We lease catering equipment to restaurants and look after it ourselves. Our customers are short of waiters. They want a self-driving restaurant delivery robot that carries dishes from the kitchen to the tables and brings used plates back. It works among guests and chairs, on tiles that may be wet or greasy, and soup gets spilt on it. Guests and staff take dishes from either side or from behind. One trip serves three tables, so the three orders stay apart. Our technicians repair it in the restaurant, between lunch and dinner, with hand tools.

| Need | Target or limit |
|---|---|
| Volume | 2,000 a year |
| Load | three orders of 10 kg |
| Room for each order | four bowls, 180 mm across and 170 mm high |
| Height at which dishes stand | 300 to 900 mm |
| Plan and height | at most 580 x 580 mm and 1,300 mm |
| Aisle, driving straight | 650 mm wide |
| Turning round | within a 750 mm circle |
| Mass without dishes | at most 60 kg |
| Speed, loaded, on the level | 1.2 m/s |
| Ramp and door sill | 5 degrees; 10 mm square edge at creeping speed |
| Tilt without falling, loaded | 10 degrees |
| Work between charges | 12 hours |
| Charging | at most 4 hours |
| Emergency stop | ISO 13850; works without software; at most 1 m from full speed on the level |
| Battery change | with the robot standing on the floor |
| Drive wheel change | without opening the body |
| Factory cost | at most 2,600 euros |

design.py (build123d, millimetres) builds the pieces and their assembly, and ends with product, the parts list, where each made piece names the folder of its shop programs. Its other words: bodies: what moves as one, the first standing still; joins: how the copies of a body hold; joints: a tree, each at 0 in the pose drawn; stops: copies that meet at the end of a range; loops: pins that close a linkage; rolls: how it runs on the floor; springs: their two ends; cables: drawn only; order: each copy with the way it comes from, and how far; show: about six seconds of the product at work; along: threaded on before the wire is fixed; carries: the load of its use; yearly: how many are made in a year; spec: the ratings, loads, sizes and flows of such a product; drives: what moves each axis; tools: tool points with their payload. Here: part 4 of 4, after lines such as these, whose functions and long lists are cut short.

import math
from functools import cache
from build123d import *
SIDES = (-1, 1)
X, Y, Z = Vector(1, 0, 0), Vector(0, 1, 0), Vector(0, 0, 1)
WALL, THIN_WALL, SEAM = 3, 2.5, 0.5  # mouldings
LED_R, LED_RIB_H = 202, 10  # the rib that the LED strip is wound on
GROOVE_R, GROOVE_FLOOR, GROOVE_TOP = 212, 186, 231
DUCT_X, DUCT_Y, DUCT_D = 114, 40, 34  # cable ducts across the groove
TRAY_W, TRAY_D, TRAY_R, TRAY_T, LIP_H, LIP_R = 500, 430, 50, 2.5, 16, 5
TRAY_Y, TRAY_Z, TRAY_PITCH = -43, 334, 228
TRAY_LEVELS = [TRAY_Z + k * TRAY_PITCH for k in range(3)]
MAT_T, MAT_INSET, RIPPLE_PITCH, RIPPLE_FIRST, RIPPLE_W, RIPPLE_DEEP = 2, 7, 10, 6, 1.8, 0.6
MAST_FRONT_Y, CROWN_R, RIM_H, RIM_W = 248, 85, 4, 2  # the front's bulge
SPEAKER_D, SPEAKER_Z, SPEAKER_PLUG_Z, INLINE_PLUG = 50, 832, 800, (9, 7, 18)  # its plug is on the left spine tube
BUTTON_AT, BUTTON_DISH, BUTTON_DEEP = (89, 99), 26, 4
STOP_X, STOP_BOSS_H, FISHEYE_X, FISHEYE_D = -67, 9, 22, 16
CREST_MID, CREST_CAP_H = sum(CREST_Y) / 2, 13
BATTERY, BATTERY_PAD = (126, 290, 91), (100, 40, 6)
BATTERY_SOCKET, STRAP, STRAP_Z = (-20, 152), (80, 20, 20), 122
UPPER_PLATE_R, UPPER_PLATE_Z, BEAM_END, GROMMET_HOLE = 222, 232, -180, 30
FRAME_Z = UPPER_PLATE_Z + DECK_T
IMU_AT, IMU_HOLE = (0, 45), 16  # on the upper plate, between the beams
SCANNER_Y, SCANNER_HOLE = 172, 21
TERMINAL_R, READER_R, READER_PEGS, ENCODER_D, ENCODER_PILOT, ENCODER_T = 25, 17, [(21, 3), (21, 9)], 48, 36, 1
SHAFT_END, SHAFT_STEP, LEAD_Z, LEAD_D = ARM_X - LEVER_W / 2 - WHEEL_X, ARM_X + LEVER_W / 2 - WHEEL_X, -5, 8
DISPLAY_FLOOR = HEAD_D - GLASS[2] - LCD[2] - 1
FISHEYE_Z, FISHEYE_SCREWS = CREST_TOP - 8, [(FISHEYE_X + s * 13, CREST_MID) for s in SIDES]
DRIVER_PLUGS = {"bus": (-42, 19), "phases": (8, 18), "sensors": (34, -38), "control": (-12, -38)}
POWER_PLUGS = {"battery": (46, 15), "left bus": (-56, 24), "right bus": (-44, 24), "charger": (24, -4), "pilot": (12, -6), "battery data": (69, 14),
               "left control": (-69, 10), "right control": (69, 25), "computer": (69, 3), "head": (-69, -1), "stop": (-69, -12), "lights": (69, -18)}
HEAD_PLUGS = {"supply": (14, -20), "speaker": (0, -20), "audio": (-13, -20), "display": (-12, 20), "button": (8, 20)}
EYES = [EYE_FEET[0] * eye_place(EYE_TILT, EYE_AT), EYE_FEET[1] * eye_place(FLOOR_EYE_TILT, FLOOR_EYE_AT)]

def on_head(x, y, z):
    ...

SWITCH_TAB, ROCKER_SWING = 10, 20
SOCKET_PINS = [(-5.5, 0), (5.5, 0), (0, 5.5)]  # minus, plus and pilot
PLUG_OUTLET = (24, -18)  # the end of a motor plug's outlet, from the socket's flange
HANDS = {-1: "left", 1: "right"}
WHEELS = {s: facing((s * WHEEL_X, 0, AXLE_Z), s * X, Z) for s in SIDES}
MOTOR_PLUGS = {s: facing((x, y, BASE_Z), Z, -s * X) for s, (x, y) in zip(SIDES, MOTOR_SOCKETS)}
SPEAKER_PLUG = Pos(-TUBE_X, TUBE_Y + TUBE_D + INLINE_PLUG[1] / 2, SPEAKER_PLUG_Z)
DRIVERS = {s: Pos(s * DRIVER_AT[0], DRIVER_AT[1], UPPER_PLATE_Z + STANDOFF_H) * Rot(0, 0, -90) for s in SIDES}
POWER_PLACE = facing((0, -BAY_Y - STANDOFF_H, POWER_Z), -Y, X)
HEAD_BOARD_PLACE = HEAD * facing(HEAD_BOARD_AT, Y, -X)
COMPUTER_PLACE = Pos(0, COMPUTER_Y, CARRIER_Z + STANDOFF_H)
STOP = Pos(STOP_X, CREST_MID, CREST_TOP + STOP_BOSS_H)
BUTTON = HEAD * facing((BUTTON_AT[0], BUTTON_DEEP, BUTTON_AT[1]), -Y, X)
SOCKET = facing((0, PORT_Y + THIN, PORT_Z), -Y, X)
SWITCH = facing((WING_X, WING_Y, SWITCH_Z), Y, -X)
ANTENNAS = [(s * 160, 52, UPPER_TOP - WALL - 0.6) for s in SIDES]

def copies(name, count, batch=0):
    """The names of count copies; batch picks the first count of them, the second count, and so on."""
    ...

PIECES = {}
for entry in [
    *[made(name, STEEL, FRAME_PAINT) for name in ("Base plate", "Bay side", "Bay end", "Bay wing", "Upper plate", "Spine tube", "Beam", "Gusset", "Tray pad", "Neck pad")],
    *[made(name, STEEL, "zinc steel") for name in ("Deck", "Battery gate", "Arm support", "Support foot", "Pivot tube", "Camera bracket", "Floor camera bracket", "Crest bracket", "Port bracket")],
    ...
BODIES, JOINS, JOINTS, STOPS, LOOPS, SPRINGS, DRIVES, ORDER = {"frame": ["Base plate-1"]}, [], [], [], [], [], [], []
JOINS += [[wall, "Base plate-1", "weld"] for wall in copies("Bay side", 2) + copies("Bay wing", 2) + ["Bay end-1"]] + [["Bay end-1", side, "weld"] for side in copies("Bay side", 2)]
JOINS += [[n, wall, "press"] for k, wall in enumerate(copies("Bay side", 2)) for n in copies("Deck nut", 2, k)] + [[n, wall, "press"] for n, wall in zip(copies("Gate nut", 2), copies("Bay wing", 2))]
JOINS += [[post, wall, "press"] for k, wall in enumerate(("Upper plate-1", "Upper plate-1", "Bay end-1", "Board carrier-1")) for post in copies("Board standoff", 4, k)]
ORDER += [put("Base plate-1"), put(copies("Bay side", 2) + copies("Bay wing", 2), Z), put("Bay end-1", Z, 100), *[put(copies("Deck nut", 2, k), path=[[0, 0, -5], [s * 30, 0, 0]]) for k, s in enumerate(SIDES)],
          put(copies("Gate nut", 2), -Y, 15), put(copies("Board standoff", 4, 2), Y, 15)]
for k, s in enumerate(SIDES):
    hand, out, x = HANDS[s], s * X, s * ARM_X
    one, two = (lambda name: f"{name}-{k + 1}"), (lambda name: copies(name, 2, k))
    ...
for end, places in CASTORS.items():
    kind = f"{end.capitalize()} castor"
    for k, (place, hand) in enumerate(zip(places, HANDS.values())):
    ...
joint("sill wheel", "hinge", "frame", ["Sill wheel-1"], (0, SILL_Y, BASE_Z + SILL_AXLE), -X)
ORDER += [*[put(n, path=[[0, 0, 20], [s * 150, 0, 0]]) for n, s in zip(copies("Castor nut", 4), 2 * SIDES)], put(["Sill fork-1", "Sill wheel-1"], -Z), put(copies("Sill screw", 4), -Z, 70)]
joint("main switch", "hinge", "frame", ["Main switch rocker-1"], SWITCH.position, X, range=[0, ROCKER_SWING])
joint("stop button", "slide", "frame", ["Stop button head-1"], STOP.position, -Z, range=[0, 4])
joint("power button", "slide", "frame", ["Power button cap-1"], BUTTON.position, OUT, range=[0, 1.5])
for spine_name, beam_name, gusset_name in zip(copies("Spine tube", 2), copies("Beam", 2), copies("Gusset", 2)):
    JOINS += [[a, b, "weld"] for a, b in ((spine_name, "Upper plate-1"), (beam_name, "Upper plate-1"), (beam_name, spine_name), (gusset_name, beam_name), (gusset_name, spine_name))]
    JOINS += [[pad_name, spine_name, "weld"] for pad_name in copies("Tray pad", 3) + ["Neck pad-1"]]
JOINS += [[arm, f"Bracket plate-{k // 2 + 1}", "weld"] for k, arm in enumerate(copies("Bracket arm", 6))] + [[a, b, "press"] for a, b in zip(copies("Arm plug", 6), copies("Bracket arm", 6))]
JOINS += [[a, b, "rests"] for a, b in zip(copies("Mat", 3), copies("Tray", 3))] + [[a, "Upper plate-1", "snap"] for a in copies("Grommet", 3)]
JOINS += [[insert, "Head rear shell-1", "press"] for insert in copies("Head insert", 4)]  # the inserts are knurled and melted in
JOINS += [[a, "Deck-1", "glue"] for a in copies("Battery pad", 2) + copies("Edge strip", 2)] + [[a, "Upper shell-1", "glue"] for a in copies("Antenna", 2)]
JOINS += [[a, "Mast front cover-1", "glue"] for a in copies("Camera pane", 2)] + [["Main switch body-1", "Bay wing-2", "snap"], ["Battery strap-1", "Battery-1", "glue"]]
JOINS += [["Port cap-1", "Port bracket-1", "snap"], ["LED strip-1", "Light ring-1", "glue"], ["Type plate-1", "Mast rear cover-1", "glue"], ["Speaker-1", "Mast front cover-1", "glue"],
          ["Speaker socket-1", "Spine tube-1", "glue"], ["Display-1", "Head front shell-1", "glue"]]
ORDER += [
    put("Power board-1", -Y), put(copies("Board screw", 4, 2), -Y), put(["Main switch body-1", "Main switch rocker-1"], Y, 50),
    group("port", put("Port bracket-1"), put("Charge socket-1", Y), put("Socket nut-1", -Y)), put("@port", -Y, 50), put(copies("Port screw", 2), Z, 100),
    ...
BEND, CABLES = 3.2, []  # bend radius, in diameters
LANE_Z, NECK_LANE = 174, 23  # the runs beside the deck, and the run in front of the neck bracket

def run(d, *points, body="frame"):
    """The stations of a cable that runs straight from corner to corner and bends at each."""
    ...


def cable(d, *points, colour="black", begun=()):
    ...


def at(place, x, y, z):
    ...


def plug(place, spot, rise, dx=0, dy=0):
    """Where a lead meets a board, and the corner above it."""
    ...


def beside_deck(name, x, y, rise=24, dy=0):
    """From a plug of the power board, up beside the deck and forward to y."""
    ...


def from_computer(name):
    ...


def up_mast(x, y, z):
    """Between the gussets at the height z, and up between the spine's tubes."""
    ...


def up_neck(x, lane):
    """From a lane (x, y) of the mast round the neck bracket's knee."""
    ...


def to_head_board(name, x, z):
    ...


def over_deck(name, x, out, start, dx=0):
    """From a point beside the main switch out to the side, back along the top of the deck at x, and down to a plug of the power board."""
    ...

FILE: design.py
def to_driver(s, name, dx, dy, high, *beside):
    """Up a duct, dx and dy from its middle, and over to a plug of the motor driver."""
    end, corner = plug(DRIVERS[s], DRIVER_PLUGS[name], high, *beside)
    return [(s * (DUCT_X + dx), DUCT_Y + dy, corner.Z), corner, end]


x, z = BATTERY_SOCKET
mouth, (low_tab, high_tab) = BATTERY[1] / 2 + 10, (at(SWITCH, 0, s * SWITCH_TAB, -36) for s in SIDES)
cable(4.5, (x + 9, mouth, z), (x + 9, 184, z), (30, 184, z), (54, low_tab.Y, low_tab.Z), low_tab, colour="red")
cable(4.5, *over_deck("battery", 61, 114, high_tab, -3.6), colour="red")
cable(4.5, (x, mouth, z), (x, 190, z), (28, 190, z), *over_deck("battery", 66, 120, (52, 153, 140), 3.6))
cable(3, (x - 9, mouth, z), (x - 9, 195, z), (34, 195, z + 4), *over_deck("battery data", 70.5, 108, (56, 152.5, 157)), colour="grey")
for (x, y), d, colour, (end, corner) in zip(SOCKET_PINS, (2.8, 2.8, 1.5), ("black", "red", "grey"), (
        plug(POWER_PLACE, POWER_PLUGS["charger"], 20, -2.5), plug(POWER_PLACE, POWER_PLUGS["charger"], 20, 2.5), plug(POWER_PLACE, POWER_PLUGS["pilot"], 20))):
    cable(d, at(SOCKET, x, y, -13.5), at(SOCKET, x, y, -23.5), corner, end, colour=colour)
for s in SIDES:
    hand = HANDS[s]
    for pole, colour, dx in zip(SIDES, ("black", "red"), (8, 3.5)):
        cable(4, *beside_deck(f"{hand} bus", s * (DUCT_X + dx), DUCT_Y - 3, 32 + 2 * s, 2.5 * pole), *to_driver(s, "bus", dx, -3, 38 - 2 * pole, 0, 2.5 * pole), colour=colour)
    cable(4, *beside_deck(f"{hand} control", s * (DUCT_X - 1), DUCT_Y - 8, 27), *to_driver(s, "control", -1, -8, 38), colour="grey")
    # Each lead: size, colour, its place in the shaft's bore, its end in the motor, and its plug on the driver. A loop under the base plate gives the arm its travel.
    for k, (d, colour, (x, y), inside, rest) in enumerate([
            (2, "yellow", (-2, -1), (TERMINAL_R, -4.5), to_driver(s, "phases", -4, 7, 40, -2.85, 2.85)),
            (3, "black", (-1.1, 1.75), (READER_R, 2.6), to_driver(s, "sensors", -1, 7, 43)),
            (2, "green", (-0.3, -2.4), (TERMINAL_R, -7.5), to_driver(s, "phases", 2, 7, 43, -2.85, -2.85)),
            (2, "blue", (1.2, -0.3), (TERMINAL_R, -1.5), to_driver(s, "phases", 4.5, 7, 46, 2.85, 2.85))]):
        z, mouth, (u, v, _) = LEAD_Z - 0.7 * x, at(WHEELS[s], x, y, SHAFT_END - 10), rest[0]
        in_shaft = run(d, at(WHEELS[s], *inside, z), at(WHEELS[s], 12, y, z), at(WHEELS[s], x, y, z), mouth, mouth - Z * 11, body=f"{hand} drive arm")
        outlet, behind, tail = (at(MOTOR_PLUGS[s], *spot) for spot in ((PLUG_OUTLET[0], y, PLUG_OUTLET[1] + x), (PLUG_OUTLET[0] + 16 + y, y, PLUG_OUTLET[1] + x), (2 * x, 2 * y, 11)))
        cable(d, (behind.X, -30, behind.Z - 4), behind, outlet, colour=colour, begun=in_shaft)
        cable(d, tail, (tail.X, tail.Y, 145), (u, -10, 167), (u, v, 167), *rest, colour=colour)

cable(2.4, *plug(POWER_PLACE, POWER_PLUGS["lights"], 15), (28, -192, 125), (28, -192, 150), (28, -201, 160), (28, -201, GROOVE_FLOOR - WALL - LED_RIB_H + 1))
supply = from_computer("supply")[0]
cable(4.5, *beside_deck("computer", DUCT_X - 6, DUCT_Y - 3), (DUCT_X - 6, DUCT_Y - 3, supply[2]), (supply[0], DUCT_Y - 3, supply[2]), supply, colour="grey")
cable(4, *beside_deck("head", 5 - DUCT_X, DUCT_Y - 5), (5 - DUCT_X, DUCT_Y - 5, 275), (-28, DUCT_Y - 5, 275), (-28, 202, 275), *up_neck(-28, (-28, 202)), *to_head_board("supply", -28, 76), colour="grey")
cable(4, *beside_deck("stop", 9 - DUCT_X, DUCT_Y), (9 - DUCT_X, DUCT_Y, 270), (-18, DUCT_Y, 270), (-18, 208, 270), *up_neck(-12, (-18, 208)),
      on_head(-12, NECK_LANE, 186), on_head(STOP_X, NECK_LANE, 196), at(STOP, 0, 0, -44), at(STOP, 0, 0, -28), colour="yellow")
cable(3.5, *from_computer("audio"), *up_mast(-22, 202, 280), *up_neck(-18, (-22, 202)), *to_head_board("audio", -18, 86))
cable(3.5, *from_computer("fisheye"), *up_mast(-16, 202, 276), *up_neck(-6, (-16, 202)), on_head(-6, NECK_LANE, 175), on_head(-6, 21.5, 200), (FISHEYE_X, CREST_MID, FISHEYE_Z - 20), (FISHEYE_X, CREST_MID, FISHEYE_Z - 5))
cable(5, *from_computer("display"), *up_mast(27, 203, 275), *up_neck(8, (27, 203)),
      *[on_head(x, NECK_LANE, z) for x, z in ((8, 95), (98, 132), (98, 178), (45, 178))], on_head(45, DISPLAY_FLOOR - 7, 178))
low, high = EYES
cable(3.5, *from_computer("low eye"), *up_mast(-8, at(low, 0, 6, -22).Y, 262), at(low, -21, 6, -22), at(low, -21, 6, -9))
cable(3.5, *from_computer("high eye"), *up_mast(20, 203, 275), (20, 203, 650), at(high, -20, 6, 30), at(high, -20, 6, 9))
cable(3, *from_computer("scanner"), (4, SCANNER_Y - 48, 275), (4, SCANNER_Y - 48, UPPER_PLATE_Z - 9), (4, SCANNER_Y - 28, UPPER_PLATE_Z - 9))
x, y, z = from_computer("imu")[0]
cable(2.4, (x, y, z), (x, 95, z), (IMU_AT[0] - 6, 95, z), (IMU_AT[0] - 6, 95, FRAME_Z + 5), (IMU_AT[0] - 6, IMU_AT[1] + 12, FRAME_Z + 5))
for x, y, z in ANTENNAS:
    start, corner = plug(COMPUTER_PLACE, (math.copysign(62, x), -15), 8)
    cable(1.2, start, corner, (x, y - 25, corner.Z), (x, y - 25, z), colour="grey")
(x, y, z), knee = SPEAKER_PLUG.position, on_head(-23, NECK_LANE, -26)
cable(3, (-23, MAST_FRONT_Y - WALL - 2, SPEAKER_Z), (-23, y + 5, SPEAKER_Z), (x - 22, y + 5, SPEAKER_Z), (x - 22, y + 2, z - 70), (x, y, z - 70), (x, y, z - 10))
cable(3, (x, y, z + INLINE_PLUG[2]), (x, y, z + 42), (-23, y, z + 60), knee, *to_head_board("speaker", -23, 81))
cable(3, *plug(HEAD_BOARD_PLACE, HEAD_PLUGS["display"], 16), on_head(-66, 30, 204), on_head(-25, 30, 204), on_head(-25, 30, 172), on_head(-25, DISPLAY_FLOOR - 7, 172), colour="red")
cable(2.4, *plug(HEAD_BOARD_PLACE, HEAD_PLUGS["button"], 23), on_head(-70, 37, 150), on_head(0, 37, 118), on_head(BUTTON_AT[0], 39, 118), at(BUTTON, 0, 0, -35), at(BUTTON, 0, 0, -18))


def sprung(front=0, drive=0, rear=0):
    """The suspension's angles, alike on both sides."""
    return {name: angle for hand in HANDS.values() for name, angle in ((f"front {hand} castor link", front), (f"{hand} drive arm", drive), (f"rear {hand} castor link", rear))}


product = {
    "name": "Restaurant serving robot",
    "yearly": 2000,
    "pieces": PIECES, "bodies": BODIES, "joins": JOINS, "joints": JOINTS, "stops": STOPS, "loops": LOOPS, "springs": SPRINGS, "drives": DRIVES, "cables": CABLES, "order": ORDER,
    "rolls": {"along": list(Y), "wheels": [["left wheel", "Tyre-1"], ["right wheel", "Tyre-2"]] + [[name, members[0]] for name, members in BODIES.items() if "castor wheel" in name]},
    "tools": [{"on": f"Tray-{k + 1}", "at": [0, TRAY_Y, z + TRAY_T + MAT_T], "payload_kg": 10} for k, z in enumerate(TRAY_LEVELS)],
    "carries": [{"on": [name], "newtons": 100} for name in copies("Tray", 3)],
    "show": [{"light": True, "move": {"roll": 400}, "seconds": 1.2},
             {"move": {"roll": 480, **sprung(front=8)}, "seconds": 0.3}, {"move": {"roll": 610, **sprung(drive=4)}, "seconds": 0.4},
             {"move": {"roll": 770, **sprung(rear=12)}, "seconds": 0.5}, {"move": {"roll": 900, **sprung()}, "seconds": 0.6},
             {"move": {"roll": 820, **{f"{end} {hand} castor": 180 for end in ("front", "rear") for hand in HANDS.values()}}, "seconds": 1},
             {"move": {"roll": 0}, "seconds": 2}, {"move": {"stop button": 4}, "seconds": 0.3}],
    "spec": {"size": [500, 510, 1160], "grams": 51800, "volts": 25.6, "run_hours": 12},
}
